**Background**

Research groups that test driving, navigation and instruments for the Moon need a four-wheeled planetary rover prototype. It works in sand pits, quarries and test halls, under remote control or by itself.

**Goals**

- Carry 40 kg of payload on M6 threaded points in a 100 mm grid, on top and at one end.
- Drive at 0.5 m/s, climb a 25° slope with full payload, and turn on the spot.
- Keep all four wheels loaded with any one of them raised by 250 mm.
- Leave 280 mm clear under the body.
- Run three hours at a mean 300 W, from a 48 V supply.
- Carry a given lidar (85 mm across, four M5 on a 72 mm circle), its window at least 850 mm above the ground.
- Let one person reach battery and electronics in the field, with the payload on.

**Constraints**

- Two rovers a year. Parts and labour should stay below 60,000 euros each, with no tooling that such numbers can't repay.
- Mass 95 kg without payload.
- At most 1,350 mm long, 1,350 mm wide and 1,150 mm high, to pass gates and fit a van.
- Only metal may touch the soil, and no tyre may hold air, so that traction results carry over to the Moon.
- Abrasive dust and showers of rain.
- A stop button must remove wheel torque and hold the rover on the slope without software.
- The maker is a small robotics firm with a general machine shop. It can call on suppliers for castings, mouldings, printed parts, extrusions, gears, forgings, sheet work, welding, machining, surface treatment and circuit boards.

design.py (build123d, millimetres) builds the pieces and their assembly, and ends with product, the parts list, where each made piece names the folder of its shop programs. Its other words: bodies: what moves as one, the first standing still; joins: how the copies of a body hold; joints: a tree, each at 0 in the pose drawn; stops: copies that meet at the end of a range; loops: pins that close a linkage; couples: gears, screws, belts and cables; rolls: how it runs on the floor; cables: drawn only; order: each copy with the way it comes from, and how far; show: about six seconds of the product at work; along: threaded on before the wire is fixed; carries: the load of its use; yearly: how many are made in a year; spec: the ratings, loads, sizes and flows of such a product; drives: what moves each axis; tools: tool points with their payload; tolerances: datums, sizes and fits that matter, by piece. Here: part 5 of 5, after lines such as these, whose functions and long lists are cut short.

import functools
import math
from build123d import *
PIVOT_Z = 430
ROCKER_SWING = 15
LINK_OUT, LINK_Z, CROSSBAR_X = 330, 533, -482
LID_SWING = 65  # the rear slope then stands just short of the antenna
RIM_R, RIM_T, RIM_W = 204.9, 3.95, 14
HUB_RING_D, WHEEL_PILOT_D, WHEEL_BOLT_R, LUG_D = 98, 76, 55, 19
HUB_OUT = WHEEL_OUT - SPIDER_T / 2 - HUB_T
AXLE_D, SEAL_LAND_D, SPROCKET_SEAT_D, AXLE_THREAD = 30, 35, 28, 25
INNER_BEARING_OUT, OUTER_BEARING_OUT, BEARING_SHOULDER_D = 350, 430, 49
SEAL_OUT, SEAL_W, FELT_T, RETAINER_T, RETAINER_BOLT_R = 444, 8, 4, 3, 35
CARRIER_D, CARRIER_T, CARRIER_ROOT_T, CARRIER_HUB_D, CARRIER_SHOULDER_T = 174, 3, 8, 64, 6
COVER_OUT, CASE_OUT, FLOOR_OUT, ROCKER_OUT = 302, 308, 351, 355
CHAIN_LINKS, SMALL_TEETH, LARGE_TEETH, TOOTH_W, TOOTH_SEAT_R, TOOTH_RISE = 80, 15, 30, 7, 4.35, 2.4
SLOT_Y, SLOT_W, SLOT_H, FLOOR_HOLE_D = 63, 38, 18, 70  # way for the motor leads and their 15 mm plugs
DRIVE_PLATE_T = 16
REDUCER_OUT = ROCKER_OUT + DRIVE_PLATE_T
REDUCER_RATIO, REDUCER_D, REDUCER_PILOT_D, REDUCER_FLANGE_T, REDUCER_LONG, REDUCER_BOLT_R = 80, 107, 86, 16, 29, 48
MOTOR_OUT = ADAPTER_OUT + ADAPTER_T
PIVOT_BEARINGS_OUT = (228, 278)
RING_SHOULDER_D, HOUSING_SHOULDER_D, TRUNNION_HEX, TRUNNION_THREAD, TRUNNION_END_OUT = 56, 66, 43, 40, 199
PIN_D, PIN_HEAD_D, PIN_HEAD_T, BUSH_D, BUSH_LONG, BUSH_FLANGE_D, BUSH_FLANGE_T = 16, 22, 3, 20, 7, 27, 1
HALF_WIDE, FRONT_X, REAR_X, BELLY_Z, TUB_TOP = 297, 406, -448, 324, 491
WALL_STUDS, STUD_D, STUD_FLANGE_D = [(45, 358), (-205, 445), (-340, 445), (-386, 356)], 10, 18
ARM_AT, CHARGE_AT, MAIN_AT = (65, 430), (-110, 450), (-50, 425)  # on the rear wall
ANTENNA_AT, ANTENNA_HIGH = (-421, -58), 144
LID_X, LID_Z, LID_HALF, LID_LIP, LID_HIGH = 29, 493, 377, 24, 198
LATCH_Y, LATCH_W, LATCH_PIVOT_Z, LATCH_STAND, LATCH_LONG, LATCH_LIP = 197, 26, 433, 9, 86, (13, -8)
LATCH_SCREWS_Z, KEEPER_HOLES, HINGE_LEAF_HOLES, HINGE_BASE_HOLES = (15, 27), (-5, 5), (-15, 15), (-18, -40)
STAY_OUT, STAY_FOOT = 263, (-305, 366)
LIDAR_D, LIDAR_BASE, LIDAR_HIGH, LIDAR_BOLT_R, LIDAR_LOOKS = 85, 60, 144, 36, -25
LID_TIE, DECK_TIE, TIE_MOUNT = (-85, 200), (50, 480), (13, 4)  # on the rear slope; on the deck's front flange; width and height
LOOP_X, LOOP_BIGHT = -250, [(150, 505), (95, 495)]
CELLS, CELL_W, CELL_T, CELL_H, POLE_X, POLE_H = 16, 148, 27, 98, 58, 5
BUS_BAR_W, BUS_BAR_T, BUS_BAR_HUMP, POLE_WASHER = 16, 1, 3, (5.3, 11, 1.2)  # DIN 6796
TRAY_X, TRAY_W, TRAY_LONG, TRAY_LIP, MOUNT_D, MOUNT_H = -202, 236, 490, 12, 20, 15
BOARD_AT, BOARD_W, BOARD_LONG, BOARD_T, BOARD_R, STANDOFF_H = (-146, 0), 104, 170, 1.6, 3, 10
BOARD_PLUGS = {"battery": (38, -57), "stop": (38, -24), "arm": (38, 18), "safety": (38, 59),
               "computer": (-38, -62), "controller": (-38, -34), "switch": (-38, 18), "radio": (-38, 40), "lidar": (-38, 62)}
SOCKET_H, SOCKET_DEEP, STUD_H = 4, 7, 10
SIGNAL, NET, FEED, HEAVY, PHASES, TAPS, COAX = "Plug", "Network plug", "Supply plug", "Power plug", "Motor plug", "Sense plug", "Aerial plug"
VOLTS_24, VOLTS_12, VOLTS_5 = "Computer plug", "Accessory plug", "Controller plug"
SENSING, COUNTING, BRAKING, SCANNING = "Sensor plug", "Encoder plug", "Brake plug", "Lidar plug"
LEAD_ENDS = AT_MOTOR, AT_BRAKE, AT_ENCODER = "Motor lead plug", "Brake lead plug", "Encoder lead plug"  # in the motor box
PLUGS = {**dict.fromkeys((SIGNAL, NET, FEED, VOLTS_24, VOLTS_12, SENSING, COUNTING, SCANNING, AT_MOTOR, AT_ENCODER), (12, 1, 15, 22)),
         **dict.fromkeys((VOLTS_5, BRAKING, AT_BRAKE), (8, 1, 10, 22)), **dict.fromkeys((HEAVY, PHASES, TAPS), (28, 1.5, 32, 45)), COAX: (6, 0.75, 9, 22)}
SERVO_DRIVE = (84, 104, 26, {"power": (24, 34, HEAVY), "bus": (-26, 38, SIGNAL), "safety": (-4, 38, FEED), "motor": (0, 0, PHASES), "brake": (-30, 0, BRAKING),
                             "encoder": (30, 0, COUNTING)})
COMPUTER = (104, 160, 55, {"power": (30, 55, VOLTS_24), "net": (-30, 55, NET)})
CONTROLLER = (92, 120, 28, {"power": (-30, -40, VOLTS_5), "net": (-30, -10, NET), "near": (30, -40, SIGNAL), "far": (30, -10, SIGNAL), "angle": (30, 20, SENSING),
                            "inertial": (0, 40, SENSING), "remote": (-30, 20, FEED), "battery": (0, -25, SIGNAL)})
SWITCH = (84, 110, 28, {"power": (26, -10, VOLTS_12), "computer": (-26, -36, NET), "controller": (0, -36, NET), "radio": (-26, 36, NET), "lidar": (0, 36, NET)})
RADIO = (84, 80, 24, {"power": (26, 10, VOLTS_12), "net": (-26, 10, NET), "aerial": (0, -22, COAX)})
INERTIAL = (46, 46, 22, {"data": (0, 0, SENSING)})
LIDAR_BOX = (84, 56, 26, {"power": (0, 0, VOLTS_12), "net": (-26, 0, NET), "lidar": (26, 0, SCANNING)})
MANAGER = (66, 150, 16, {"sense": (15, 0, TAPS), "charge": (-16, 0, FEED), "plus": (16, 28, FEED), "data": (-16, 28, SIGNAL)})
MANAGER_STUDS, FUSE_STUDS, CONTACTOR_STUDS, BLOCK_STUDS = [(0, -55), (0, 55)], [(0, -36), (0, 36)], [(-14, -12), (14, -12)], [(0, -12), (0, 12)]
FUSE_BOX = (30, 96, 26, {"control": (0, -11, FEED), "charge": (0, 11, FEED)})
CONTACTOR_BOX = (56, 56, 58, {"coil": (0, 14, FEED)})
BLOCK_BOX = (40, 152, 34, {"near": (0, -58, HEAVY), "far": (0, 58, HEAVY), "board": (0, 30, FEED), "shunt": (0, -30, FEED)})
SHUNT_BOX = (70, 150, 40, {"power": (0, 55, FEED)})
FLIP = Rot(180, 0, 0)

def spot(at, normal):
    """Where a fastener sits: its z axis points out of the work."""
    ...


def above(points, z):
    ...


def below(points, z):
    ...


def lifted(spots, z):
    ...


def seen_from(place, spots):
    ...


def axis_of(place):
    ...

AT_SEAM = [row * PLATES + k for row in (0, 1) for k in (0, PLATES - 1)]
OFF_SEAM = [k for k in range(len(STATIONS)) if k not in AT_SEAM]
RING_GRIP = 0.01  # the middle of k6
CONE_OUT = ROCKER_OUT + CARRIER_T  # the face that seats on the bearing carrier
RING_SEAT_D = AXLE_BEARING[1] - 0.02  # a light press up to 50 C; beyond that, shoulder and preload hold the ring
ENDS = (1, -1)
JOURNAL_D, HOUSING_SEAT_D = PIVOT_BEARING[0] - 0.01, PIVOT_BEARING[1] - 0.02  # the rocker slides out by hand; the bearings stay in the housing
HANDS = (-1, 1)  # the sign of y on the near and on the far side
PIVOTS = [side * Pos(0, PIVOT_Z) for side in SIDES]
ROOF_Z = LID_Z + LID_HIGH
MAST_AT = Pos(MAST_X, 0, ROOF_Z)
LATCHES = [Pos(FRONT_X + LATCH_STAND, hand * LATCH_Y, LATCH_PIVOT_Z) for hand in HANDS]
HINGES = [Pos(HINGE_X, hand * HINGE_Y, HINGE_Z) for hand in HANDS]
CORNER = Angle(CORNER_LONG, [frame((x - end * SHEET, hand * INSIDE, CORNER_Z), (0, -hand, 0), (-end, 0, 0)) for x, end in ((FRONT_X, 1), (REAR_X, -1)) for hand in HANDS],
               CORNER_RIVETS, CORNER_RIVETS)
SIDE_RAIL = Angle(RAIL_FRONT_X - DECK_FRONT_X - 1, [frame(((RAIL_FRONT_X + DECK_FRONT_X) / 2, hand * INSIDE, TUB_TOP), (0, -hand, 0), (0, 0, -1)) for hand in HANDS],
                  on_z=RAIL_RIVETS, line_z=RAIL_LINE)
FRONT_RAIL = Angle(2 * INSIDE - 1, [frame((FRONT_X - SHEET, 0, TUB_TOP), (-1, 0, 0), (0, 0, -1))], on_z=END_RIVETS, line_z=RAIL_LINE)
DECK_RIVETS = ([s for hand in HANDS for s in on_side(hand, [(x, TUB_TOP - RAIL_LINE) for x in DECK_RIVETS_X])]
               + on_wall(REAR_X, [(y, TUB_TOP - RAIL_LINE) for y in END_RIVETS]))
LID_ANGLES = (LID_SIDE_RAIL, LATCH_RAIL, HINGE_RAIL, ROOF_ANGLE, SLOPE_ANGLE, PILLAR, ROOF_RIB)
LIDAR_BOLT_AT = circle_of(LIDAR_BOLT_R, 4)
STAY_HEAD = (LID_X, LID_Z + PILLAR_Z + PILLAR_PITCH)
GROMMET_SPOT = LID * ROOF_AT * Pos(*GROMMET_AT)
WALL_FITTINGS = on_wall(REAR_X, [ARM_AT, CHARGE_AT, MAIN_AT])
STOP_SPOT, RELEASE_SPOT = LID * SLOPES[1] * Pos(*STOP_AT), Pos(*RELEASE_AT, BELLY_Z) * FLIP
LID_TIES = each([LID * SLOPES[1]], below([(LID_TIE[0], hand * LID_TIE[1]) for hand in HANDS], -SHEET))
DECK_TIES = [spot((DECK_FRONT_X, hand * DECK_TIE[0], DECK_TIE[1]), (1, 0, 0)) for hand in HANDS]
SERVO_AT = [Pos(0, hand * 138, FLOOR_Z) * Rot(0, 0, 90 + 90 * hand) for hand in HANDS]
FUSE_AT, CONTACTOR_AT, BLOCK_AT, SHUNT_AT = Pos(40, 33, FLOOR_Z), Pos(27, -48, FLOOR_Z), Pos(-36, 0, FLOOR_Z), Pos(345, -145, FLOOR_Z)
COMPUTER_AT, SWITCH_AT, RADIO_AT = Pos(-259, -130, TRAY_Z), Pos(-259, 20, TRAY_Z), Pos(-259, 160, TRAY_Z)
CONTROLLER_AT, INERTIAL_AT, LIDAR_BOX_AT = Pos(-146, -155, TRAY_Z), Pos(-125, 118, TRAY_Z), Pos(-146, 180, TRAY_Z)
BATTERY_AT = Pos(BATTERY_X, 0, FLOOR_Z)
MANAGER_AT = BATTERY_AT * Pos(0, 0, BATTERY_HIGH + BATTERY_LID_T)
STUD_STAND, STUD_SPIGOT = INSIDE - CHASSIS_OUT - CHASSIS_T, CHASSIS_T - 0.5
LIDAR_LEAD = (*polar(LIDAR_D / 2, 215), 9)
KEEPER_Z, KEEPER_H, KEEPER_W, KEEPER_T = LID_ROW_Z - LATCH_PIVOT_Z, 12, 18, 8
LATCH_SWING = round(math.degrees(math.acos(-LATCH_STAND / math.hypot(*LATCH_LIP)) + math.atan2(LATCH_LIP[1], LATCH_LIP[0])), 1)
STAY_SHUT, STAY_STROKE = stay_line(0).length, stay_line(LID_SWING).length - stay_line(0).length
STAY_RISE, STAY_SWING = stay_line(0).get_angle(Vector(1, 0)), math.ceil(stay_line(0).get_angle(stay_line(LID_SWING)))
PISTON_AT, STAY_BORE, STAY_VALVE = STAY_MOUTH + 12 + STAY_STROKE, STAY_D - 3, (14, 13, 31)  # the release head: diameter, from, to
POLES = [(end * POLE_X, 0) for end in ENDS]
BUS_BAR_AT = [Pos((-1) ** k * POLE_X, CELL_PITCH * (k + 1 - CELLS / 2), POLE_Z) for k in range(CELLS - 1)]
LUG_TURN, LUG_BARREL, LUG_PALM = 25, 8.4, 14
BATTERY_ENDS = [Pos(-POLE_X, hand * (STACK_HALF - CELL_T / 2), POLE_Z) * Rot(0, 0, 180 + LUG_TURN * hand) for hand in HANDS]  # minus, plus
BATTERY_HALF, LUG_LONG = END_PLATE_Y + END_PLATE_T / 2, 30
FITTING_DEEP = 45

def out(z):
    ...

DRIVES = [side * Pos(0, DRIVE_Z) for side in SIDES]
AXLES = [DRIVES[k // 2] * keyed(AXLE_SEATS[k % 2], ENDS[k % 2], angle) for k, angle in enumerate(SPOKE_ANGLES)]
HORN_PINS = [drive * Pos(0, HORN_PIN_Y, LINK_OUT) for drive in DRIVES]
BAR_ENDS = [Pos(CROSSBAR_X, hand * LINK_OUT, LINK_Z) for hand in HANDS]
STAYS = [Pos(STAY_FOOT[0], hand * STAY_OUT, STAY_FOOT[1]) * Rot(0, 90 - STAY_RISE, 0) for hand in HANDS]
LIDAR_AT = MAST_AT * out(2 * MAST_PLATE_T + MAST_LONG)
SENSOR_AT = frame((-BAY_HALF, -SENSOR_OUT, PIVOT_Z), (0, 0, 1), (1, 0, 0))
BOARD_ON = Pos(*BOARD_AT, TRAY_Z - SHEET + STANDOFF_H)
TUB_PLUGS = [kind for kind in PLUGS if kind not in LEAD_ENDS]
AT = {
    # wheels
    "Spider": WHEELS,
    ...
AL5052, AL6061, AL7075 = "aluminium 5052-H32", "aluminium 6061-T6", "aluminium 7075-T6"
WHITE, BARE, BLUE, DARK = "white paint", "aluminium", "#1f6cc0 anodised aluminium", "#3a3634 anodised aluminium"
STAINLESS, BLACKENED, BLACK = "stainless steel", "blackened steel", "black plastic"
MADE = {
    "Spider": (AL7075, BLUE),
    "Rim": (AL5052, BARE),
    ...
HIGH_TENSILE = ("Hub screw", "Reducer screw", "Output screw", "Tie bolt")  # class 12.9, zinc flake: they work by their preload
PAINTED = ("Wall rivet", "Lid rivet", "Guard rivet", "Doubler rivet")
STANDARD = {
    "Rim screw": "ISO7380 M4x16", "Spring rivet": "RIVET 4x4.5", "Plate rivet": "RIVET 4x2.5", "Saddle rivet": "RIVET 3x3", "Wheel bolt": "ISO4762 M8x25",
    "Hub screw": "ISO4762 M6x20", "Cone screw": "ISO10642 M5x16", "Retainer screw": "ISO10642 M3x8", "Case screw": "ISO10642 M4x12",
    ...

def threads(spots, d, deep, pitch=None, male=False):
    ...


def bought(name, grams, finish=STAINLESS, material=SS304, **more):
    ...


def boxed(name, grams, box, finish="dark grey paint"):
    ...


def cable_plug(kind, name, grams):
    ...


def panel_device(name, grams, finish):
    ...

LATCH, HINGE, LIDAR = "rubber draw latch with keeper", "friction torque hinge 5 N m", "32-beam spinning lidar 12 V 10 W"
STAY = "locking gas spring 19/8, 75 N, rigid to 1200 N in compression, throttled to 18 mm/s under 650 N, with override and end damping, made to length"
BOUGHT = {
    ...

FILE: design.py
    "Latch lever": bought(LATCH, 26, "black rubber", "rubber EPDM"),
    "Latch keeper": bought("keeper for rubber draw latch", 3, BLACK, "PA6-GF30", threads=threads([spot((-LATCH_STAND, y, KEEPER_Z), (-1, 0, 0)) for y in KEEPER_HOLES], 3, 7)),
    "Hinge base": bought(HINGE, 70, "black paint", "zinc"),
    "Hinge leaf": bought(HINGE, 22, "black paint", "zinc"),
    "Stay rod": bought(STAY, 125),
    "Stay tube": bought(STAY, 215, "black paint", "mild steel S235"),
    "Release button": panel_device("hydraulic release button 22 mm for two locking gas springs, with hoses", 60, BLACK),
    "Lidar base": bought(LIDAR, 400, "#9aa2b4 anodised aluminium", AL6061, threads=threads(below(LIDAR_BOLT_AT, 0), 5, 10)),
    "Lidar head": bought(LIDAR, 590, "#9aa2b4 anodised aluminium", AL6061),
    "Lidar window": bought(LIDAR, 10, "#33342c plastic", "PC"),
    "Grommet": bought("cable grommet 5x10", 1, "black rubber", "rubber EPDM"),
    "Tie mount": bought("cable tie mount 13x13, for bonding", 0.6, BLACK, "ABS"),
    "Cell": bought("prismatic LiFePO4 battery cell 3.2 V 25 Ah, sleeved", 600, "#2a62b8 plastic", "aluminium 3003-H14", threads=threads(above(POLES, CELL_H + POLE_H), 5, 8)),
    "Cable lug": bought("crimp cable lug 10 mm2 M5", 6, "tin", "copper"),
    "Lug boot": bought("adhesive-lined heat-shrink boot for a 10 mm2 lug", 1, "black rubber", "rubber EPDM"),
    "Pole washer": bought("conical spring washer DIN 6796 M5, drawn pressed flat", 0.7, "zinc steel", "spring steel"),
    "Battery handle": bought("bridge handle, 120 mm centres", 40, BLACK, "PA6-GF30"),
    "Battery manager": boxed("battery manager 16S 60 A with cell protection, thermistors and CAN", 220, MANAGER, "red paint"),
    "Servo drive": boxed("servo drive 48 V 15 A, 30 A peak, CAN, with safe torque off and a separately fed brake output", 280, SERVO_DRIVE, "#27508f paint"),
    "Main fuse": boxed("battery fuse block 80 V: 60 A main fuse, 15 A charge fuse, 5 A control fuse", 110, FUSE_BOX, BLACK),
    "Contactor": boxed("sealed contactor 100 A, coil 48 V 5 W", 190, CONTACTOR_BOX, BLACK),
    "Distribution block": boxed("two-pole distribution block 100 A with fuses of 30, 30, 15 and 5 A", 190, BLOCK_BOX, "grey plastic"),
    "Shunt regulator": boxed("shunt regulator 60 V with braking resistor, 150 W on a plate, 900 W peak", 450, SHUNT_BOX, "black paint"),
    "Rubber mount": bought("rubber mount 20x15, M4 both ends", 12, "black rubber", "rubber NR", threads=threads([out(MOUNT_H), FLIP], 4, 6)),
    "Navigation computer": boxed("fanless computer 24 V 20 W", 900, COMPUTER),
    "Ethernet switch": boxed("Ethernet switch, M12 ports, 12 V 2 W", 230, SWITCH, "grey paint"),
    "Radio": boxed("2.4 GHz Ethernet radio 12 V 6 W with outside antenna", 170, RADIO, "grey paint"),
    "Vehicle controller": boxed("CAN vehicle controller 5 V 3 W with watchdog relay", 260, CONTROLLER, "black paint"),
    "Inertial sensor": boxed("inertial sensor 5 V", 55, INERTIAL, "orange paint"),
    "Lidar interface": boxed("lidar interface box 12 V", 110, LIDAR_BOX, "black paint"),
    **cable_plug(SIGNAL, "field-wireable cable plug M12, A-coded, 5 poles, for CAN", 12),
    **cable_plug(SENSING, "field-wireable cable plug M12, A-coded, 8 poles", 12),
    **cable_plug(COUNTING, "field-wireable cable plug M12, A-coded, 12 poles", 12),
    **cable_plug(SCANNING, "field-wireable cable plug M12, X-coded, 8 poles", 12),
    **cable_plug(VOLTS_24, "field-wireable cable plug M12, T-coded, 12 A", 12),
    **cable_plug(VOLTS_12, "field-wireable cable plug M12, B-coded, 4 A", 12),
    **cable_plug(VOLTS_5, "field-wireable cable plug M8, 4 poles of 4 A", 6),
    **cable_plug(BRAKING, "field-wireable cable plug M8, 3 poles of 4 A", 6),
    **cable_plug(AT_MOTOR, "moulded cable plug M12, K-coded, 16 A, on its lead", 14),
    **cable_plug(AT_BRAKE, "moulded cable plug M8, 3 poles of 4 A, on its lead", 6),
    **cable_plug(AT_ENCODER, "moulded cable plug M12, A-coded, 12 poles, on its lead", 12),
    **cable_plug(NET, "field-wireable cable plug M12, D-coded, for Ethernet", 12),
    **cable_plug(FEED, "field-wireable cable plug M12, L-coded, 63 V 16 A, for 2.5 mm2", 14),
    **cable_plug(HEAVY, "keyed field-wireable cable plug M28, 2 poles of 50 A, for 4 to 8 mm2", 50),
    **cable_plug(PHASES, "keyed field-wireable cable plug M28, 4 poles of 50 A", 55),
    **cable_plug(TAPS, "keyed field-wireable cable plug M28, 24 poles of 5 A", 50),
    **cable_plug(COAX, "coaxial cable plug, 50 ohm, 6 GHz", 4),
    "Emergency stop button": panel_device("latching emergency stop button 22 mm, break contact", 50, "red plastic"),
    "Arm button": panel_device("push button 22 mm, make contact", 30, "green plastic"),
    "Charge socket": panel_device("capped charging socket 22 mm, 58 V 10 A", 35, BLACK),
    "Main switch": panel_device("key switch 22 mm, 60 V 4 A", 45, STAINLESS),
    **dict.fromkeys(("Panel nut", "Stop button nut", "Release nut"), bought("panel nut M22x1", 3, BLACK, "PA6-GF30", threads=threads([out(4)], 22, 4, 1))),
    "Antenna": bought("2.4 GHz whip antenna with bulkhead stud", 25, "black rubber", "PA6", threads=threads([out(0)], 6, 10, 0.75, male=True)),
    "Antenna nut": bought("bulkhead nut M6x0.75", 0.4, threads=threads([out(2)], 6, 2, 0.75)),
}


# ================================================================ bodies, joins and order of assembly
def of(names, k=0, parts=1):
    """The copies of these pieces; with `parts`, only the k-th side's or wheel's share of each."""
    return [f"{name}-{i + 1}" for name in names.split(", ") for i in range(k * len(AT[name]) // parts, (k + 1) * len(AT[name]) // parts)]


def place_of(copy):
    name, _, number = copy.rpartition("-")
    return AT[name][int(number) - 1]


def put(copies, way=None, travel=None, **more):
    return {"put": copies, **({"from": tuple(way), "travel": travel} if way else {}), **more}


def fit(copies, travel=25):
    """Steps that bring each fastener in along its own axis."""
    ways = {}
    for copy in copies:
        ways.setdefault(tuple(round(v, 5) + 0 for v in axis_of(place_of(copy))), []).append(copy)
    return [put(group, way, travel) for way, group in ways.items()]


def group(name, steps, way=None, travel=None, **more):
    return [{"group": name, "steps": steps}, put(["@" + name], way, travel, **more)]


def within(steps):
    return [c for step in steps for c in (within(step["steps"]) if "steps" in step else step["put"]) if c[0] != "@"]


def joined(copies, hosts, how):
    return [[copy, hosts[k * len(hosts) // len(copies)], how] for k, copy in enumerate(copies)]


UP, DOWN, AHEAD, ASTERN = Vector(0, 0, 1), Vector(0, 0, -1), Vector(1, 0, 0), Vector(-1, 0, 0)
OUTWARD = [Vector(0, hand, 0) for hand in HANDS]
SIDE_NAMES, WHEEL_NAMES = ("near", "far"), ("near front wheel", "near rear wheel", "far rear wheel", "far front wheel")


def wheel_steps(w):
    """The endless ropes are worked in under the plates from the side, not threaded by an end"""
    way, mine = OUTWARD[w // 2], lambda names: of(names, w, 4)
    return [put(mine("Rim")), put(mine("Spider"), way, 20), put(mine("Tread band"), way, 100), *fit(mine("Rim screw")),
            put(mine("Band strap"), -axis_of(place_of(mine("Band strap")[0])), 6), *fit(mine("Strap rivet"), 12),
            *fit(mine("Tread spring"), 5), *fit(mine("Spring rivet, Seam rivet"), 12), *fit(mine("Tread plate"), 5), *fit(mine("Plate rivet"), 8),
            *[put([rope], in_place="threaded") for rope in mine("Tread rope")],
            *[put([saddle], -axis_of(place_of(saddle)), 6) for saddle in mine("Rope saddle")], *fit(mine("Saddle rivet"), 8)]


def axle_steps(w):
    way, mine = OUTWARD[w // 2], lambda names: of(names, w, 4)
    bearing = lambda k: of("Axle bearing inner ring, Axle bearing outer ring", 2 * w + k, 8)
    key = mine("Axle key")
    return [*group(f"cone {w + 1}", [put(mine("Hub cone")), put(bearing(1), way, 30), put(mine("Lip seal"), way, 20), put(mine("Felt ring"), way, 10),
                                     put(mine("Seal retainer"), way, 10), *fit(mine("Retainer screw")), put(mine("Bearing carrier"), -way, 20),
                                     put(mine("Bearing sleeve"), -way, 85), put(bearing(0), -way, 20)], way, 20),
            *fit(mine("Cone screw"), 70), put(mine("Axle"), way, 160), put(mine("Axle spacer"), -way, 50),
            put(key, path=[tuple(axis_of(place_of(key[0])) * 6), tuple(-way * 45)]), put(mine("Axle sprocket"), -way, 45), *fit(mine("Axle locknut"))]


def rocker_steps(s):
    """Each chain is laid round its sprockets and closed by a connecting link, which is not drawn"""
    way, mine = OUTWARD[s], lambda names: of(names, s, 2)
    motor = [put(mine("Motor adapter")), put(mine("Motor stator, Motor rotor"), way, 40), *fit(mine("Motor screw"), 115), put(mine("Wave generator"), -way, 30),
             *fit(mine("Generator washer"), 10), *fit(mine("Generator screw"), 15)]
    shoe = lambda k: [put(of("Shoe slide", k, 4)), *fit(of("Tension shoe", k, 4)), *fit(of("Shoe fixing screw", k, 4))]
    return [put(mine("Chain case")), *fit(mine("Oil plug, Drain plug, Breather"), 10), put(mine("Horn cheek"), UP, 60), *fit(mine("Horn screw"), 45), *fit(mine("Horn nut")),
            *group(f"drive {s + 1}", [
                put(mine("Drive plate")), put(mine("Drive plate dowel"), -way, 20), put(mine("Reducer housing, Flexspline"), way, 20), *fit(mine("Reducer screw"), 30),
                put(mine("Sprocket shaft"), -way, 20), *fit(mine("Output screw"), 60), put(mine("Drive key"), UP, 10),
                *group(f"motor {s + 1}", motor, way, 30), *fit(mine("Adapter screw"), 125), put(mine("Brake body, Brake disc"), way, 50), *fit(mine("Brake screw"), 40),
                put(mine("Encoder body, Encoder disc"), way, 20), *fit(mine("Encoder screw"), 30)], way, 45),
            *fit(mine("Drive plate screw"), 70), *[put([c], -way, 45) for c in mine("Drive sprocket")], put(mine("End washer"), -way, 15), *fit(mine("End screw"), 30),
            *axle_steps(2 * s), *axle_steps(2 * s + 1), *[step for k in (2 * s, 2 * s + 1) for step in group(f"shoe {k + 1}", shoe(k), -way, 45)],
            *fit(mine("Draw seal"), 10), *fit(mine("Draw screw"), 75), *fit(mine("Shoe clamp")), *fit(mine("Shoe screw"), 50), *[put([c], in_place="wound") for c in mine("Chain")], *fit(mine("Case dowel")),
            *group(f"cover {s + 1}", [put(mine("Case cover")), put(mine("Trunnion"), -way, 10), *fit(mine("Trunnion screw")), *fit(mine("Hatch plug"), 10)], -way, 15),
            *fit(mine("Tie bolt"), 70), *fit(mine("Case screw")), *fit(mine(", ".join(LEAD_ENDS)), 10),
            put(mine("Box trough"), way, 250), *group(f"hood {s + 1}", [put(mine("Box hood")), put(mine("Hood angle"), way, 230), *fit(mine("Hood rivet"), 8)], way, 250),
            put(mine("End frame"), way, 15), *fit(mine("Box screw"), 12),
            *group(f"box cover {s + 1}", [put(mine("Box cover")), put(mine("Lead guard"), -way, 10), *fit(mine("Guard rivet"), 8)], way, 45), *fit(mine("Box cover screw"))]


def side_steps(s):
    way, mine = OUTWARD[s], lambda names: of(names, s, 2)
    bearing = lambda k: of("Pivot bearing inner ring, Pivot bearing outer ring", 2 * s + k, 4)
    return [*fit(mine("Bulkhead dowel")),
            *group(f"chassis side {s + 1}", [
                put(mine("Chassis plate")), put(mine("Pivot housing"), -way, 15), *fit(mine("Housing screw"), 75), put(bearing(1), -way, 75), put(mine("Inner spacer, Outer spacer"), -way, 65),
                put(bearing(0), -way, 25), put(mine("Circlip"), -way, 12), put(mine("Foot post"), -way, 10), *fit(mine("Foot post screw")),
                *fit(mine("Wall stud"), 10)], way, 90),
            *fit(mine("Chassis screw"))]


def pivot_steps(s):
    way, mine = OUTWARD[s], lambda names: of(names, s, 2)
    return [*fit(mine("Pivot felt"), 10), *group(f"{SIDE_NAMES[s]} rocker", rocker_steps(s), way, 110), put(mine("Lever spacer"), -way, 32), put(mine("Stop lever"), -way, 25), *fit(mine("Pivot locknut"), 14)]


def link_steps(s):
    mine = lambda names: of(names, s, 2)
    eye = lambda k: of("Rod end, Rod end ball", 2 * s + k, 4)
    return [put(mine("Crossbar washer"), UP, 10),
            *group(f"{SIDE_NAMES[s]} link", [put(mine("Link rod")), *fit(mine("Jam nut"), 10), put(eye(0), AHEAD, 30), put(eye(1), ASTERN, 30)], UP, 40),
            put(mine("Horn washer"), UP, 30), *fit(mine("Horn pin, Crossbar bolt"), 50), *fit(mine("Horn pin nut, Crossbar nut"), 14)]


def sideways(names, sign=1, travel=20):
    return [put([c], Vector(0, math.copysign(sign, sign * place_of(c).position.Y), 0), travel) for c in of(names)]


def round_about(copies, *moves):
    return [put(copies, path=[tuple(move) for move in moves])]


DECK_STEPS = [put(of("Deck")), put(of("Antenna"), UP, 15), *fit(of("Antenna nut")), *fit(of("Tie mount", 1, 2), 10)]
WALL_STEPS = [put(of("Front panel")), *fit(of("Front payload nut"), 8), put(of("Latch base, Latch lever", 0, 2), AHEAD, 10), put(of("Latch base, Latch lever", 1, 2), AHEAD, 10),
              *fit(of("Latch screw"), 12), put(of("Front rail"), ASTERN, 10), put(of("Corner angle", 0, 2), ASTERN, 10), *sideways("Tub side"), *sideways("Side rail", -1),
              put(of("Corner angle", 1, 2), ASTERN, 30), *group("deck", DECK_STEPS, UP, 30), put(of("Rear panel"), ASTERN, 10), *fit(of("Wall rivet"), 8)]
LID_STEPS = [put(of("Lid skin")), *fit(of("Lid payload nut"), 8), *group("doubler", [put(of("Roof doubler")), *fit(of("Mast nut"), 8)], DOWN, 15),
             put(of("Roof rib, Roof angle, Slope angle"), DOWN, 30), put(of("Latch rail"), DOWN, 30),
             *group("hinge rail", [put(of("Hinge rail")), *fit(of("Hinge nut"), 8)], DOWN, 30),
             *[step for s in (0, 1) for step in group(f"lid side {s + 1}", [
                 put(of("Lid side", s, 2)), *fit(of("Pane nut", s, 2), 8),
                 put(of("Lid side rail, Pillar", s, 2), -OUTWARD[s], 10), put(of("Head post", s, 2), -OUTWARD[s], 10)], OUTWARD[s], 50)],
             *fit(of("Lid rivet, Doubler rivet"), 8), put(of("Latch keeper"), AHEAD, 10), *round_about(of("Keeper screw"), ASTERN * 30, DOWN * 30),
             put(of("Grommet"), UP, 10), *fit(of("Tie mount", 0, 2), 10), *fit(of("Emergency stop button"), 50), *fit(of("Stop button nut"), 50)]
MAST_STEPS = [put(["Mast plate-1"]), put(of("Mast tube"), UP, 10), put(["Mast plate-2"], UP, 10), put(of("Lidar base, Lidar head, Lidar window"), UP, 10),
              *[step for screw, at in zip(of("Lidar screw"), LIDAR_BOLT_AT) for step in round_about([screw], DOWN * 15, Vector(at))]]
STACK_STEPS = [put(["Cell-1"]), *[put([copy], OUTWARD[1], 10) for pair in zip(of("Cell"), of("Cell pad")[1:]) for copy in pair][1:]]
BATTERY_STEPS = [put(of("Battery box")), put(of("End plate"), UP, 120), *fit(of("Battery box screw")), *fit(["Cell pad-1"], 10), *group("cell stack", STACK_STEPS, UP, 120),
                 put(of("Bus bar, Cable lug"), UP, 15), *fit(of("Lug boot")), *fit(of("Pole washer"), 12), *fit(of("Pole screw"), 12), put(of("Hold-down bar"), UP, 20),
                 *group("battery lid", [put(of("Battery lid")), put(of("Battery manager"), UP, 10), *fit(of("Manager screw"))], UP, 20), *fit(of("Hold-down screw"), 30),
                 *fit(of("Battery handle"), 10), *fit(of("Handle screw"), 60)]
TRAY_STEPS = [put(of("Tray")), put(of("Standoff"), DOWN, 15), put(of("Navigation computer, Ethernet switch, Radio, Vehicle controller, Inertial sensor, Lidar interface"), UP, 20),
              *fit(of("Tray unit screw")), put(of("Power board"), UP, 10), *fit(of("Board screw"))]

ORDER = [
    put(of("Tub floor")), put(of("Bulkhead"), UP, 30), put(of("Bracket column"), AHEAD, 30), *fit(of("Floor screw")), *side_steps(0), *side_steps(1),
    put(of("Hinge gusset"), AHEAD, 10), *fit(of("Gusset screw"), 30),
    *group("tub walls", WALL_STEPS, UP, 180), *fit(of("Floor rivet"), 8), *fit(of("Wall screw"), 15),
    *[put(of("Hinge base, Hinge leaf", s, 2), UP, 10) for s in (0, 1)], *fit(of("Hinge base screw"), 35),
    put(of("Crossbar bracket"), UP, 10), *fit(of("Bracket screw"), 55),
    *group("crossbar", [put(of("Crossbar")), *fit(of("Bush"), 12)], ASTERN, 60), put(of("Crossbar pin"), UP, 65), *fit(of("Pin washer")), *fit(of("Pin nut")),
    *pivot_steps(0), *pivot_steps(1), *fit(of("Buffer"), 11), put(of("Angle sensor ring"), OUTWARD[1], 15), put(of("Angle sensor head"), OUTWARD[1], 15), *fit(of("Sensor screw")),
    *link_steps(0), *link_steps(1),
    *[step for w in range(4) for step in (put(of("Hub", w, 4), OUTWARD[w // 2], 40), *fit(of("Hub screw", w, 4), 30),
                                          *group(WHEEL_NAMES[w], wheel_steps(w), OUTWARD[w // 2], 240), *fit(of("Wheel bolt", w, 4), 30))],
    put(of("Arm button, Charge socket, Main switch"), ASTERN, 50), *round_about(of("Panel nut"), AHEAD * 150, UP * 90), *fit(of("Release button"), 50), *fit(of("Release nut"), 50),
    put(of("Servo drive, Main fuse, Contactor, Distribution block, Shunt regulator"), UP, 170), *fit(of("Floor unit screw")),
    put(of("Rubber mount"), UP, 170), *fit(of("Mount screw")), *group("tray", TRAY_STEPS, UP, 160), *fit(of("Tray screw")),
    *group("battery", BATTERY_STEPS, UP, 170), *fit(of("Battery screw")), *fit(of(", ".join(TUB_PLUGS)), 20),
    put(of("Lid gasket, Lid pad"), UP, 10), *[step for s in (0, 1) for step in round_about(of("Stay rod, Stay tube", s, 2), OUTWARD[s] * -17, UP * 140)],
    put(of("Foot clip"), UP, 140), put(of("Stay bar"), OUTWARD[0], 545), put(of("Head clip"), UP, 25),
    *group("lid", LID_STEPS, UP, 185), *fit(of("Hinge leaf screw"), 14), *fit(of("Head post screw"), 45),
    *[step for s in (0, 1) for step in (put(of("Pane", s, 2), OUTWARD[s], 10), *fit(of("Pane screw", s, 2), 12))],
    *group("mast", MAST_STEPS, UP, 20), *fit(of("Mast screw")),
]

BODIES = {"body": ["Tub floor-1"]}
for s, side in enumerate(SIDE_NAMES):
    for w in (2 * s, 2 * s + 1):
        BODIES[WHEEL_NAMES[w]] = within(wheel_steps(w)) + of("Wheel bolt, Hub, Hub screw, Axle, Axle bearing inner ring, Bearing sleeve, Axle spacer, Axle key, Axle sprocket, Axle locknut", w, 4)
    BODIES[f"{side} sprocket shaft"] = of("Flexspline, Sprocket shaft, Output screw, Drive key, Drive sprocket, End washer, End screw", s, 2)
    BODIES[f"{side} rotor"] = of("Motor rotor, Wave generator, Generator washer, Generator screw, Brake disc, Encoder disc", s, 2)
    turning = {copy for copies in BODIES.values() for copy in copies}
    BODIES[f"{side} rocker"] = ([c for c in within(rocker_steps(s)) if c not in turning] + of("Rod end ball", 2 * s, 4) + of("Angle sensor ring")[s:]
                                + of("Pivot bearing inner ring, Inner spacer, Lever spacer, Stop lever, Pivot locknut, Horn washer, Horn pin, Horn pin nut", s, 2))
    BODIES[f"{side} link"] = of("Link rod, Jam nut, Rod end", s, 2)
    BODIES[f"{side} latch"] = of("Latch lever", s, 2)
    BODIES[f"{side} stay rod"] = of("Stay rod", s, 2)
    BODIES[f"{side} stay tube"] = of("Stay tube", s, 2)
BODIES["crossbar"] = of("Crossbar, Bush, Crossbar washer, Crossbar bolt, Crossbar nut") + of("Rod end ball")[1::2]
BODIES["lidar head"] = of("Lidar head, Lidar window")
BODIES["lid"] = within(LID_STEPS) + of("Pane, Pane screw, Mast plate, Mast tube, Mast screw, Lidar base, Lidar screw, Hinge leaf, Hinge leaf screw, Stay bar, Head post screw, Head clip")


def under_heads(rivets, sides, front, rear):
    """For each of these rivets, the outer sheet that its head lies on."""
    ways = [axis_of(place) for place in AT[rivets]]
    return [of(sides)[way.Y > 0] if abs(way.Y) > 0.5 else of(front if way.X > 0 else rear)[0] for way in ways]


def over_tails(names, *angles):
    """For each rivet of these angles, the copy that its tail is upset on."""
    return [copy for name, angle in zip(names.split(", "), angles) for copy in of(name) for _ in angle.holes]


def springs_at(stations):
    return [of("Tread spring", w, 4)[k] for w in range(4) for k in stations]


RIVETED = {
    "Spring rivet": (of("Tread band"), springs_at(OFF_SEAM)),
    "Seam rivet": (of("Band strap"), springs_at(AT_SEAM)),
    "Strap rivet": (of("Band strap"), of("Tread band")),
    "Plate rivet": (of("Tread plate"), of("Tread spring")),
    "Saddle rivet": (of("Tread plate"), of("Rope saddle")),
    "Guard rivet": (of("Box cover"), of("Lead guard")),
    "Hood rivet": (of("Box hood"), of("Hood angle")),
    "Doubler rivet": (of("Lid skin"), of("Roof doubler")),
    "Floor rivet": (under_heads("Floor rivet", "Tub side", "Front panel", "Rear panel"), of("Tub floor")),
    "Wall rivet": (under_heads("Wall rivet", "Tub side", "Front panel", "Rear panel"),
                   over_tails("Corner angle, Side rail, Front rail", CORNER, SIDE_RAIL, FRONT_RAIL) + of("Deck") * len(DECK_RIVETS)),
    "Lid rivet": (under_heads("Lid rivet", "Lid side", "Lid skin", "Lid skin"),
                  over_tails("Lid side rail, Latch rail, Hinge rail, Roof angle, Slope angle, Pillar, Roof rib", *LID_ANGLES)),
}
JOINS = [
    # solid rivets, set with a squeezer or a bucking bar; the floor's are blind, and set from outside
    *[join for rivet, layers in RIVETED.items() for sheets in layers for join in joined(of(rivet), sheets, "stake")],
    *joined(of("Front payload nut"), of("Front panel"), "press"), *joined(of("Lid payload nut"), of("Lid skin"), "press"),
    *joined(of("Pane nut"), of("Lid side"), "press"), *joined(of("Mast nut"), of("Roof doubler"), "press"), *joined(of("Standoff"), of("Tray"), "press"),
    *joined(of("Wall stud"), of("Chassis plate"), "press"), *joined(of("Hinge nut"), of("Hinge rail"), "press"),
    *joined(of("Axle bearing inner ring"), of("Axle"), "press"), *joined(of("Axle bearing outer ring")[0::2], of("Bearing carrier"), "press"),
    *joined(of("Axle bearing outer ring")[1::2], of("Hub cone"), "press"), *joined(of("Lip seal"), of("Hub cone"), "press"),
    *joined(of("Pivot bearing outer ring"), of("Pivot housing"), "press"), *joined(of("Bush"), of("Crossbar"), "press"),
    # dowels are m6 in H7, drawn at their nominal size and set with retaining compound
    *joined(of("Case dowel"), of("Chain case"), "press"), *joined(of("Drive plate dowel"), of("Drive plate"), "press"),
    *[[dowel, of("Bulkhead")[k % 3], "press"] for k, dowel in enumerate(of("Bulkhead dowel"))],
    *joined(of("Tread band"), of("Rim"), "glue"), *joined(of("Lug boot"), of("Cable lug"), "glue"),
    *joined(of("Pivot felt"), of("Tub side"), "glue"), *joined(of("Cell pad"), ["End plate-1", *of("Cell")], "glue"), *joined(of("Hatch plug"), of("Case cover"), "snap"),
    *joined(of("Mast plate"), of("Mast tube"), "weld"),  # TIG fillets
    *joined(of("Tie mount"), of("Lid skin, Deck"), "glue"),
    *joined(of("Lid pad")[:2], of("Front rail"), "glue"), *joined(of("Lid pad")[2:], of("Side rail"), "glue"),
    ["Angle sensor ring-1", "Stop lever-1", "glue"], *[["Lid gasket-1", rim, "glue"] for rim in of("Deck, Side rail, Front rail")], ["Grommet-1", "Lid skin-1", "snap"],
]

# ================================================================ motion
MOTOR_RPM = 3300  # on level ground; 3000 at full torque
Y_AXIS, WHEEL_SPEED = (0, 1, 0), 6 * MOTOR_RPM / REDUCER_RATIO * SMALL_TEETH / LARGE_TEETH  # 20.6 rpm, 0.55 m/s
CROSSBAR_SWING = round(math.degrees(math.asin((LINK_Z - PIVOT_Z) * math.sin(math.radians(ROCKER_SWING)) / LINK_OUT)) + 0.1, 1)


def hinge(name, on, place, axis=Y_AXIS, **more):
    return {"name": name, "type": "hinge", "on": on, "moves": name, "at": tuple(place.position), "axis": axis, **more}


JOINTS, LOOPS, COUPLES, STOPS, MOTORS = [hinge("crossbar", "body", AT["Crossbar"][0], (0, 0, 1), range=[-CROSSBAR_SWING, CROSSBAR_SWING], holds_by="load")], [], [], [], []
JOINTS.insert(0, hinge("lid", "body", HINGES[0], (0, -1, 0), range=[0, LID_SWING], holds_by=of("Hinge base, Hinge leaf", 0, 2), after={f"{side} latch": 60 for side in SIDE_NAMES}))
JOINTS.append(hinge("lidar head", "lid", LIDAR_AT * out(LIDAR_BASE), (0, 0, 1)))  # spun by the unit's own motor
STOPS.append({"joint": "lid", "at": 0, "between": ["Lid skin-1", "Lid pad-1"]})
for s, side in enumerate(SIDE_NAMES):
    rocker, shaft, first, second = f"{side} rocker", f"{side} sprocket shaft", 2 * s, 2 * s + 1
    JOINTS.insert(s, hinge(rocker, "body", PIVOTS[s] * out(PIVOT_BEARINGS_OUT[1]), range=[-ROCKER_SWING, ROCKER_SWING], holds_by="load"))
    JOINTS += [
        *[hinge(WHEEL_NAMES[w], rocker, AXLES[w] * out(OUTER_BEARING_OUT)) for w in (first, second)],
        hinge(shaft, rocker, DRIVES[s] * out(REDUCER_OUT)),
        hinge(f"{side} rotor", rocker, DRIVES[s] * out(MOTOR_OUT)),
        {**hinge(f"{side} link", rocker, HORN_PINS[s]), "type": "ball", "range": {"tilt": [-3, 3], "lean": [-3, 3], "turn": [-20, 20]}},
        hinge(f"{side} latch", "body", LATCHES[s], range=[0, LATCH_SWING], holds_by=of("Latch lever, Latch keeper", s, 2)),
        hinge(f"{side} stay rod", "body", STAYS[s], (0, -1, 0), range=[0, STAY_SWING]),
        {**hinge(f"{side} stay tube", f"{side} stay rod", STAYS[s], tuple(axis_of(STAYS[s]))), "type": "slide", "range": [0, STAY_STROKE],
         "holds_by": of("Stay rod, Stay tube", s, 2)},
    ]
    LOOPS += [{"between": [f"{side} link", "crossbar"], "at": tuple(BAR_ENDS[s].position), "axis": (0, 0, 1), "type": "ball"},
              {"between": [f"{side} stay tube", "lid"], "at": (STAY_HEAD[0], HANDS[s] * STAY_OUT, STAY_HEAD[1]), "axis": Y_AXIS}]
    COUPLES += [{"follows": shaft, "drive": WHEEL_NAMES[first], "between": of("Drive sprocket, Axle sprocket", first, 4), "belt": f"Chain-{first + 1}"},
                {"follows": WHEEL_NAMES[second], "drive": shaft, "between": of("Axle sprocket, Drive sprocket", second, 4), "belt": f"Chain-{second + 1}"},
                {"follows": f"{side} rotor", "drive": shaft, "ratio": -REDUCER_RATIO, "between": of("Wave generator, Flexspline", s, 2), "unit": True}]
    STOPS += [{"joint": rocker, "at": -end * ROCKER_SWING, "between": [f"Stop lever-{s + 1}", f"Buffer-{2 * s + k + 1}"]} for k, end in enumerate(ENDS)]
    # 1.27 N m x 160 at 65% gives 132 N m; the reducer's 137 N m peak limits the wheels to about 260
    MOTORS.append({"joint": WHEEL_NAMES[first], "by": of("Motor stator, Motor rotor", s, 2), "rated": 100, "peak": 200, "speed": WHEEL_SPEED, "brake": True})


# ================================================================ cables
def run(d, corners, finish="black rubber", bodies=None):
    """A cable along straight runs, bent at each corner to a radius of 3.3 diameters."""
    corners, bodies = [Vector(c) for c in corners], bodies or ["body"] * len(corners)
    ways = [(b - a).normalized() for a, b in zip(corners, corners[1:])]
    through = [[bodies[0], corners[0], ways[0]]]
    for body, corner, before, after in zip(bodies[1:], corners[1:], ways, ways[1:]):
        cut = 3.3 * d * math.tan(math.radians(before.get_angle(after)) / 2)
        through += [[body, corner - before * cut, before], [body, corner + after * cut, after]] if cut > 0.5 else [[body, corner, before]]
    return {"d": d, "finish": finish, "through": [[body, tuple(at), tuple(way)] for body, at, way in [*through, [bodies[-1], corners[-1], ways[-1]]]]}


def at_height(point, z):
    return Vector(point.X, point.Y, z)


def hop(d, a, b, z, *via, finish="black rubber"):
    """Up from one terminal, across at height z, and down onto another."""
    return run(d, [a, at_height(a, z), *[(*p, z) for p in via], at_height(b, z), b], finish)


def onto(d, start, way, reach, b, finish="black rubber"):
    """Level out of one terminal, and down onto another."""
    return run(d, [start, start + way * reach, at_height(b, start.Z), b], finish)


def plug(place, box, name):
    x, y, kind = box[3][name]
    return (place * Pos(x, y, box[2] + SOCKET_H + PLUGS[kind][3])).position


def stud(place, box, at):
    return (place * Pos(*at, box[2] + STUD_H)).position


def board(name, dy=0):
    return (BOARD_ON * Pos(*BOARD_PLUGS[name], BOARD_T) * Pos(0, dy)).position


def drive_lead(s, d, kind, lane, height, socket):
    """From its plug in the motor box over the reducer, across the chain case and through the trunnion to the servo drive.
    It is drawn in from the tub, small plug first, and drawn back before the rocker comes off."""
    x, y, z = seen_from(DRIVES[s], lifted(AT[kind], PLUGS[kind][3]))[s].position
    end = plug(SERVO_AT[s], SERVO_DRIVE, socket)
    stations = [(x, y, z), (x, y, z - 10), (1.1 * lane, SLOT_Y, MOTOR_OUT), (1.1 * lane, SLOT_Y, FLOOR_OUT - 3), (lane, height, CASE_OUT + 6),
                (lane, height, TRUNNION_END_OUT + 4), (lane, height, TRUNNION_END_OUT - 14)]
    corners = [(DRIVES[s] * Pos(*p)).position for p in stations]
    return run(d, [*corners, at_height(end, corners[-1].Z), end], "orange rubber" if socket == "motor" else "black rubber", [f"{SIDE_NAMES[s]} rocker"] * 6 + ["body"] * 3)


def over_hinge(s, d, in_lid, in_tub, finish="black rubber"):
    """A lead with a free service loop of 250 mm between its ties on lid and deck. The open lid takes up 180 mm of it."""
    on_lid, on_deck = (ties[s] * out(TIE_MOUNT[1] + d / 2) for ties in (LID_TIES, DECK_TIES))
    down_slope = [(on_lid * Pos(x, 0)).position for x in (45, 0, -30)]
    bight = [(LOOP_X, HANDS[s] * y, z) for y, z in LOOP_BIGHT]
    along_deck = [on_deck.position + OUTWARD[s] * y for y in (20, 0, -22)]
    return run(d, [*in_lid, *down_slope, *bight, *along_deck, *in_tub], finish, ["lid"] * (len(in_lid) + 3) + ["body"] * (5 + len(in_tub)))


def lidar_lead():
    start = (LIDAR_AT * Pos(*LIDAR_LEAD)).position
    away = Vector(LIDAR_LEAD[:2]).normalized()
    beside = lambda r, z: at_height(MAST_AT.position + away * r, z)
    hole, end = GROMMET_SPOT.position, plug(LIDAR_BOX_AT, LIDAR_BOX, "lidar")
    in_lid = [start, beside(79, start.Z), beside(79, ROOF_Z + 145), beside(42, ROOF_Z + 90), beside(42, ROOF_Z + 10), at_height(hole, ROOF_Z + 20), at_height(hole, ROOF_Z - 42),
              (-175, hole.Y, ROOF_Z - 42)]
    return over_hinge(0, 5, in_lid, [at_height(end, DECK_TIE[1]), end])

def stop_lead():
    end = board("stop")
    return over_hinge(1, 4, [(STOP_SPOT * out(-FITTING_DEEP - reach)).position for reach in (0, 25)], [(-295, 22, 472), at_height(end, 472), end], RED)


def release_hose(s):
    """From the button, beside the battery and under the pivot, to the release head at a stay's foot."""
    start, (d, low, high) = (RELEASE_SPOT * out(-FITTING_DEEP)).position + OUTWARD[s] * 4, STAY_VALVE
    head = [(STAYS[s] * Pos(d / 2 + reach, 0, (low + high) / 2)).position for reach in (22, 0)]
    along_side = [(x, HANDS[s] * (STAY_OUT - 10), z) for x, z in ((start.X, 392), (280, 372), (-130, 372), (-200, 400))]
    return run(4, [start, at_height(start, 392), *along_side, *head], bodies=["body"] * 6 + [f"{SIDE_NAMES[s]} stay rod"] * 2)


RED, BLUE_LEAD, GREY = "red rubber", "blue rubber", "grey rubber"
LUG_ENDS = [BATTERY_AT * lug * Pos(LUG_LONG, 0, LUG_BARREL / 2) for lug in BATTERY_ENDS]
LUG_WAYS = [(lug * Pos(1, 0)).position - lug.position for lug in LUG_ENDS]
FITTING_ENDS = [(s * out(-FITTING_DEEP)).position for s in WALL_FITTINGS]
B_MINUS, P_MINUS = (stud(MANAGER_AT, MANAGER, at) for at in MANAGER_STUDS)
CHARGE_IN, SENSE_IN, AERIAL = plug(MANAGER_AT, MANAGER, "charge"), plug(MANAGER_AT, MANAGER, "sense"), plug(RADIO_AT, RADIO, "aerial")
MID_POLE = (BATTERY_AT * BUS_BAR_AT[CELLS // 2] * Pos(BUS_BAR_W / 2, 0, BUS_BAR_HUMP + BUS_BAR_T / 2)).position
fuse_stud, contactor_stud, block_stud = ([stud(place, box, at) for at in studs] for place, box, studs in (
    (FUSE_AT, FUSE_BOX, FUSE_STUDS), (CONTACTOR_AT, CONTACTOR_BOX, CONTACTOR_STUDS), (BLOCK_AT, BLOCK_BOX, BLOCK_STUDS)))
controller, switch, computer, radio, lidar_box, block = (functools.partial(plug, *unit) for unit in (
    (CONTROLLER_AT, CONTROLLER), (SWITCH_AT, SWITCH), (COMPUTER_AT, COMPUTER), (RADIO_AT, RADIO), (LIDAR_BOX_AT, LIDAR_BOX), (BLOCK_AT, BLOCK_BOX)))

# Rails
#   battery  51 V (16 cells, 25 Ah, 1.28 kWh), 60 A fuse, 10 mm2: plus to fuse and contactor; minus through the battery manager
#   charge   58 V, 10 A: socket to the battery manager, whose plus comes from the 15 A fuse (2.5 mm2)
#   bus      48 V nominal behind the contactor, 20 A rated and 55 A peak: a 30 A fuse and 50 A plugs to each servo drive (4 mm2);
#            precharged from the power board, through a diode that keeps the bus from feeding the control rail past the key switch;
#            by a 15 A fuse to the shunt regulator (2.5 mm2), which burns what the motors give back above 60 V when contactor or battery manager is open
#   control  48 V ahead of the contactor by a 5 A fuse, then 3.15 A fuse on the power board and key switch on the rear wall: converters, stop button, watchdog relay (wireless stop),
#            arm button, latching relay, contactor coil
#   safety   48 V, 0.3 A, behind stop button, watchdog relay and latching relay: to each servo drive, as its torque enable and as the only supply of its brake output
#   from the converters, 1 A each: 24 V computer; 12 V switch and radio; 12 V lidar; 5 V controller, inertial and angle sensors
# On the power board each 51 V plug has screw flanges and its own number of poles; each converter's rail has a latching plug of another series.
# Each motor (4 x 1.5 mm2), its brake, and its encoder with Hall sensors and thermistor run to that side's servo drive, which has the brake output.
# The stop button opens the safety rail and the contactor without software: torque goes and the brakes close, whatever the bus does, until the arm button is pressed.
# The battery manager tells the controller by CAN before it blocks charge or load.
# The manager's 17 cell taps and its thermistors are drawn as one lead to the middle bus bar
# But for the lid's service loops, leads are tied down every 150 mm, and sleeved through the rockers; ties, sleeves, and the lugs and insulating caps on studs are not drawn
CABLES = [
    run(6, [LUG_ENDS[0].position, LUG_ENDS[0].position + LUG_WAYS[0] * 27, at_height(LUG_ENDS[0].position + LUG_WAYS[0] * 27, 505), at_height(B_MINUS, 505), B_MINUS]),
    hop(6, P_MINUS, block_stud[1], 505),
    onto(6, LUG_ENDS[1].position, LUG_WAYS[1], 68, fuse_stud[1], RED),
    hop(6, fuse_stud[0], contactor_stud[1], 425, finish=RED),
    hop(6, contactor_stud[0], block_stud[0], 420, finish=RED),
    run(6, [MID_POLE, MID_POLE + AHEAD * 34, at_height(MID_POLE + AHEAD * 34, 530), at_height(SENSE_IN, 530), SENSE_IN], GREY),
    hop(4, plug(MANAGER_AT, MANAGER, "data"), controller("battery"), 499, finish=GREY),
    hop(5, block("shunt"), plug(SHUNT_AT, SHUNT_BOX, "power"), 528, finish=RED),
    run(5, [FITTING_ENDS[1], (100, CHARGE_AT[0], CHARGE_AT[1]), (100, CHARGE_AT[0], 520), at_height(CHARGE_IN, 520), CHARGE_IN], RED),
    hop(4, plug(FUSE_AT, FUSE_BOX, "charge"), plug(MANAGER_AT, MANAGER, "plus"), 520, finish=RED),
    *[hop(7, block(side), plug(SERVO_AT[s], SERVO_DRIVE, "power"), 435, finish=RED) for s, side in enumerate(SIDE_NAMES)],
    *[hop(3, board("safety", 5), plug(SERVO_AT[s], SERVO_DRIVE, "safety"), 394 + 6 * s, *via, finish=RED)
      for s, via in enumerate(([(-85, 45), (-85, -82)], [(-85, 80), (-15, 80)]))],
    *[hop(5, plug(SERVO_AT[s], SERVO_DRIVE, "bus"), controller(side), 422 + 18 * s, finish=GREY) for s, side in enumerate(SIDE_NAMES)],
    *[drive_lead(s, *lead) for s in (0, 1) for lead in ((7, AT_MOTOR, 0, 50, "motor"), (4, AT_BRAKE, -8, 47, "brake"), (5, AT_ENCODER, 8, 47, "encoder"))],
    hop(4, block("board"), board("battery", -2.5), 408, (-54, -14), finish=RED),
    hop(3, plug(FUSE_AT, FUSE_BOX, "control"), board("battery", -10), 459, finish=RED),
    hop(3, plug(CONTACTOR_AT, CONTACTOR_BOX, "coil"), board("safety", -5), 434, (-45, 54)),
    stop_lead(),
    onto(3, FITTING_ENDS[0], AHEAD, 190, board("arm", 2.5)),
    onto(4, FITTING_ENDS[2], AHEAD, 190, board("battery", 7.5), RED),
    hop(3, controller("remote"), board("arm", -2.5), 420, finish=GREY),
    hop(4, board("computer"), computer("power"), 445, finish=RED),
    hop(4, board("controller"), controller("power"), 436, (-200, -70), finish=RED),
    hop(4, board("switch"), switch("power"), 414, finish=RED),
    hop(4, board("radio"), radio("power"), 414, finish=RED),
    hop(4, board("lidar"), lidar_box("power"), 414, finish=RED),
    hop(5, computer("net"), switch("computer"), 443, finish=BLUE_LEAD),
    hop(5, controller("net"), switch("controller"), 459, finish=BLUE_LEAD),
    hop(5, radio("net"), switch("radio"), 418, finish=BLUE_LEAD),
    hop(5, lidar_box("net"), switch("lidar"), 442, finish=BLUE_LEAD),
    hop(4, plug(INERTIAL_AT, INERTIAL, "data"), controller("inertial"), 466, finish=GREY),
    onto(3, (SENSOR_AT * Pos(3.5, 0, 13)).position, OUTWARD[1], 30, controller("angle"), GREY),
    run(3, [(*ANTENNA_AT, TUB_TOP - 10), (*ANTENNA_AT, 455), at_height(AERIAL, 455), AERIAL]),
    lidar_lead(),
    *[release_hose(s) for s in (0, 1)],
]


def gauged(d, z, size, ra=0.8):
    return {"at": [d / 2, 0, z], "size": size, "ra": ra}


TOLERANCES = {
    "Axle": {"features": [gauged(AXLE_D + RING_GRIP, OUTER_BEARING_OUT - HUB_OUT, "js6"), gauged(SEAL_LAND_D, SEAL_OUT + SEAL_W / 2 - HUB_OUT, "h8", 0.4)]},
    "Hub cone": {"features": [gauged(RING_SEAT_D, SEAL_OUT - CONE_OUT, "JS7")]},
    "Bearing carrier": {"features": [gauged(RING_SEAT_D, CARRIER_T, "JS7")]},
    "Trunnion": {"features": [gauged(JOURNAL_D, PIVOT_BEARINGS_OUT[1] - COVER_OUT, "js6")]},
    "Pivot housing": {"features": [gauged(HOUSING_SEAT_D, 0, "JS7")]},
    "Spider": {"features": [gauged(WHEEL_PILOT_D, 0, "H7")]},
    "Rim": {"features": [gauged(-2 * RIM_R, RIM_W / 3, "JS8", 1.6)]},
    "Drive plate": {"features": [gauged(REDUCER_PILOT_D, DRIVE_PLATE_T / 2, "H7")]},
    "Wall stud": {"features": [gauged(STUD_D + 0.04, -STUD_SPIGOT / 2, "js6")]},
    "Bush": {"features": [gauged(BUSH_D + 0.06, -BUSH_LONG / 2, "js7")]},
    "together": [["Chain case", "Case cover"], ["Chain case", "Drive plate"], ["Chassis plate", "Bulkhead"]],
}

product = {
    "name": "Four-wheeled planetary rover prototype",
    "yearly": 2,
    "pieces": {
        **{name: {"folder": name.lower().replace(" ", "_").replace("-", "_"), "material": material, "finish": finish} for name, (material, finish) in MADE.items()},
        **{name: {"bought": size, "finish": WHITE if name in PAINTED else "zinc steel" if name in HIGH_TENSILE else STAINLESS} for name, size in STANDARD.items()},
        **BOUGHT,
    },
    "bodies": BODIES,
    "joins": JOINS,
    "joints": JOINTS,
    "loops": LOOPS,
    "couples": COUPLES,
    "stops": STOPS,
    "drives": MOTORS,
    "rolls": {"along": [1, 0, 0], "wheels": [[name, *of("Tread plate", w, 4)] for w, name in enumerate(WHEEL_NAMES)]},
    "tools": [{"on": "Lid skin-1", "at": [LID_X, 0, ROOF_Z], "payload_kg": 40}],
    "carries": [{"on": ["Lid skin-1"], "newtons": 400}],
    "tolerances": TOLERANCES,
    "cables": CABLES,
    "order": ORDER,
    "show": [
        {"move": {"roll": 800, "lidar head": 720}, "seconds": 2},
        {"move": {"near rocker": 10}, "seconds": 0.8},
        {"move": {"near rocker": -10}, "seconds": 1.2},
        {"move": {"near rocker": 0, "near latch": 60, "far latch": 60}, "seconds": 0.8},
        {"move": {"lid": 60}, "seconds": 1.5},
    ],
    "spec": {"grams": 95000, "size": [1200, 1200, 1030], "volts": 48, "watts": 300, "run_hours": 3, "use": "vehicle, outdoor"},
}
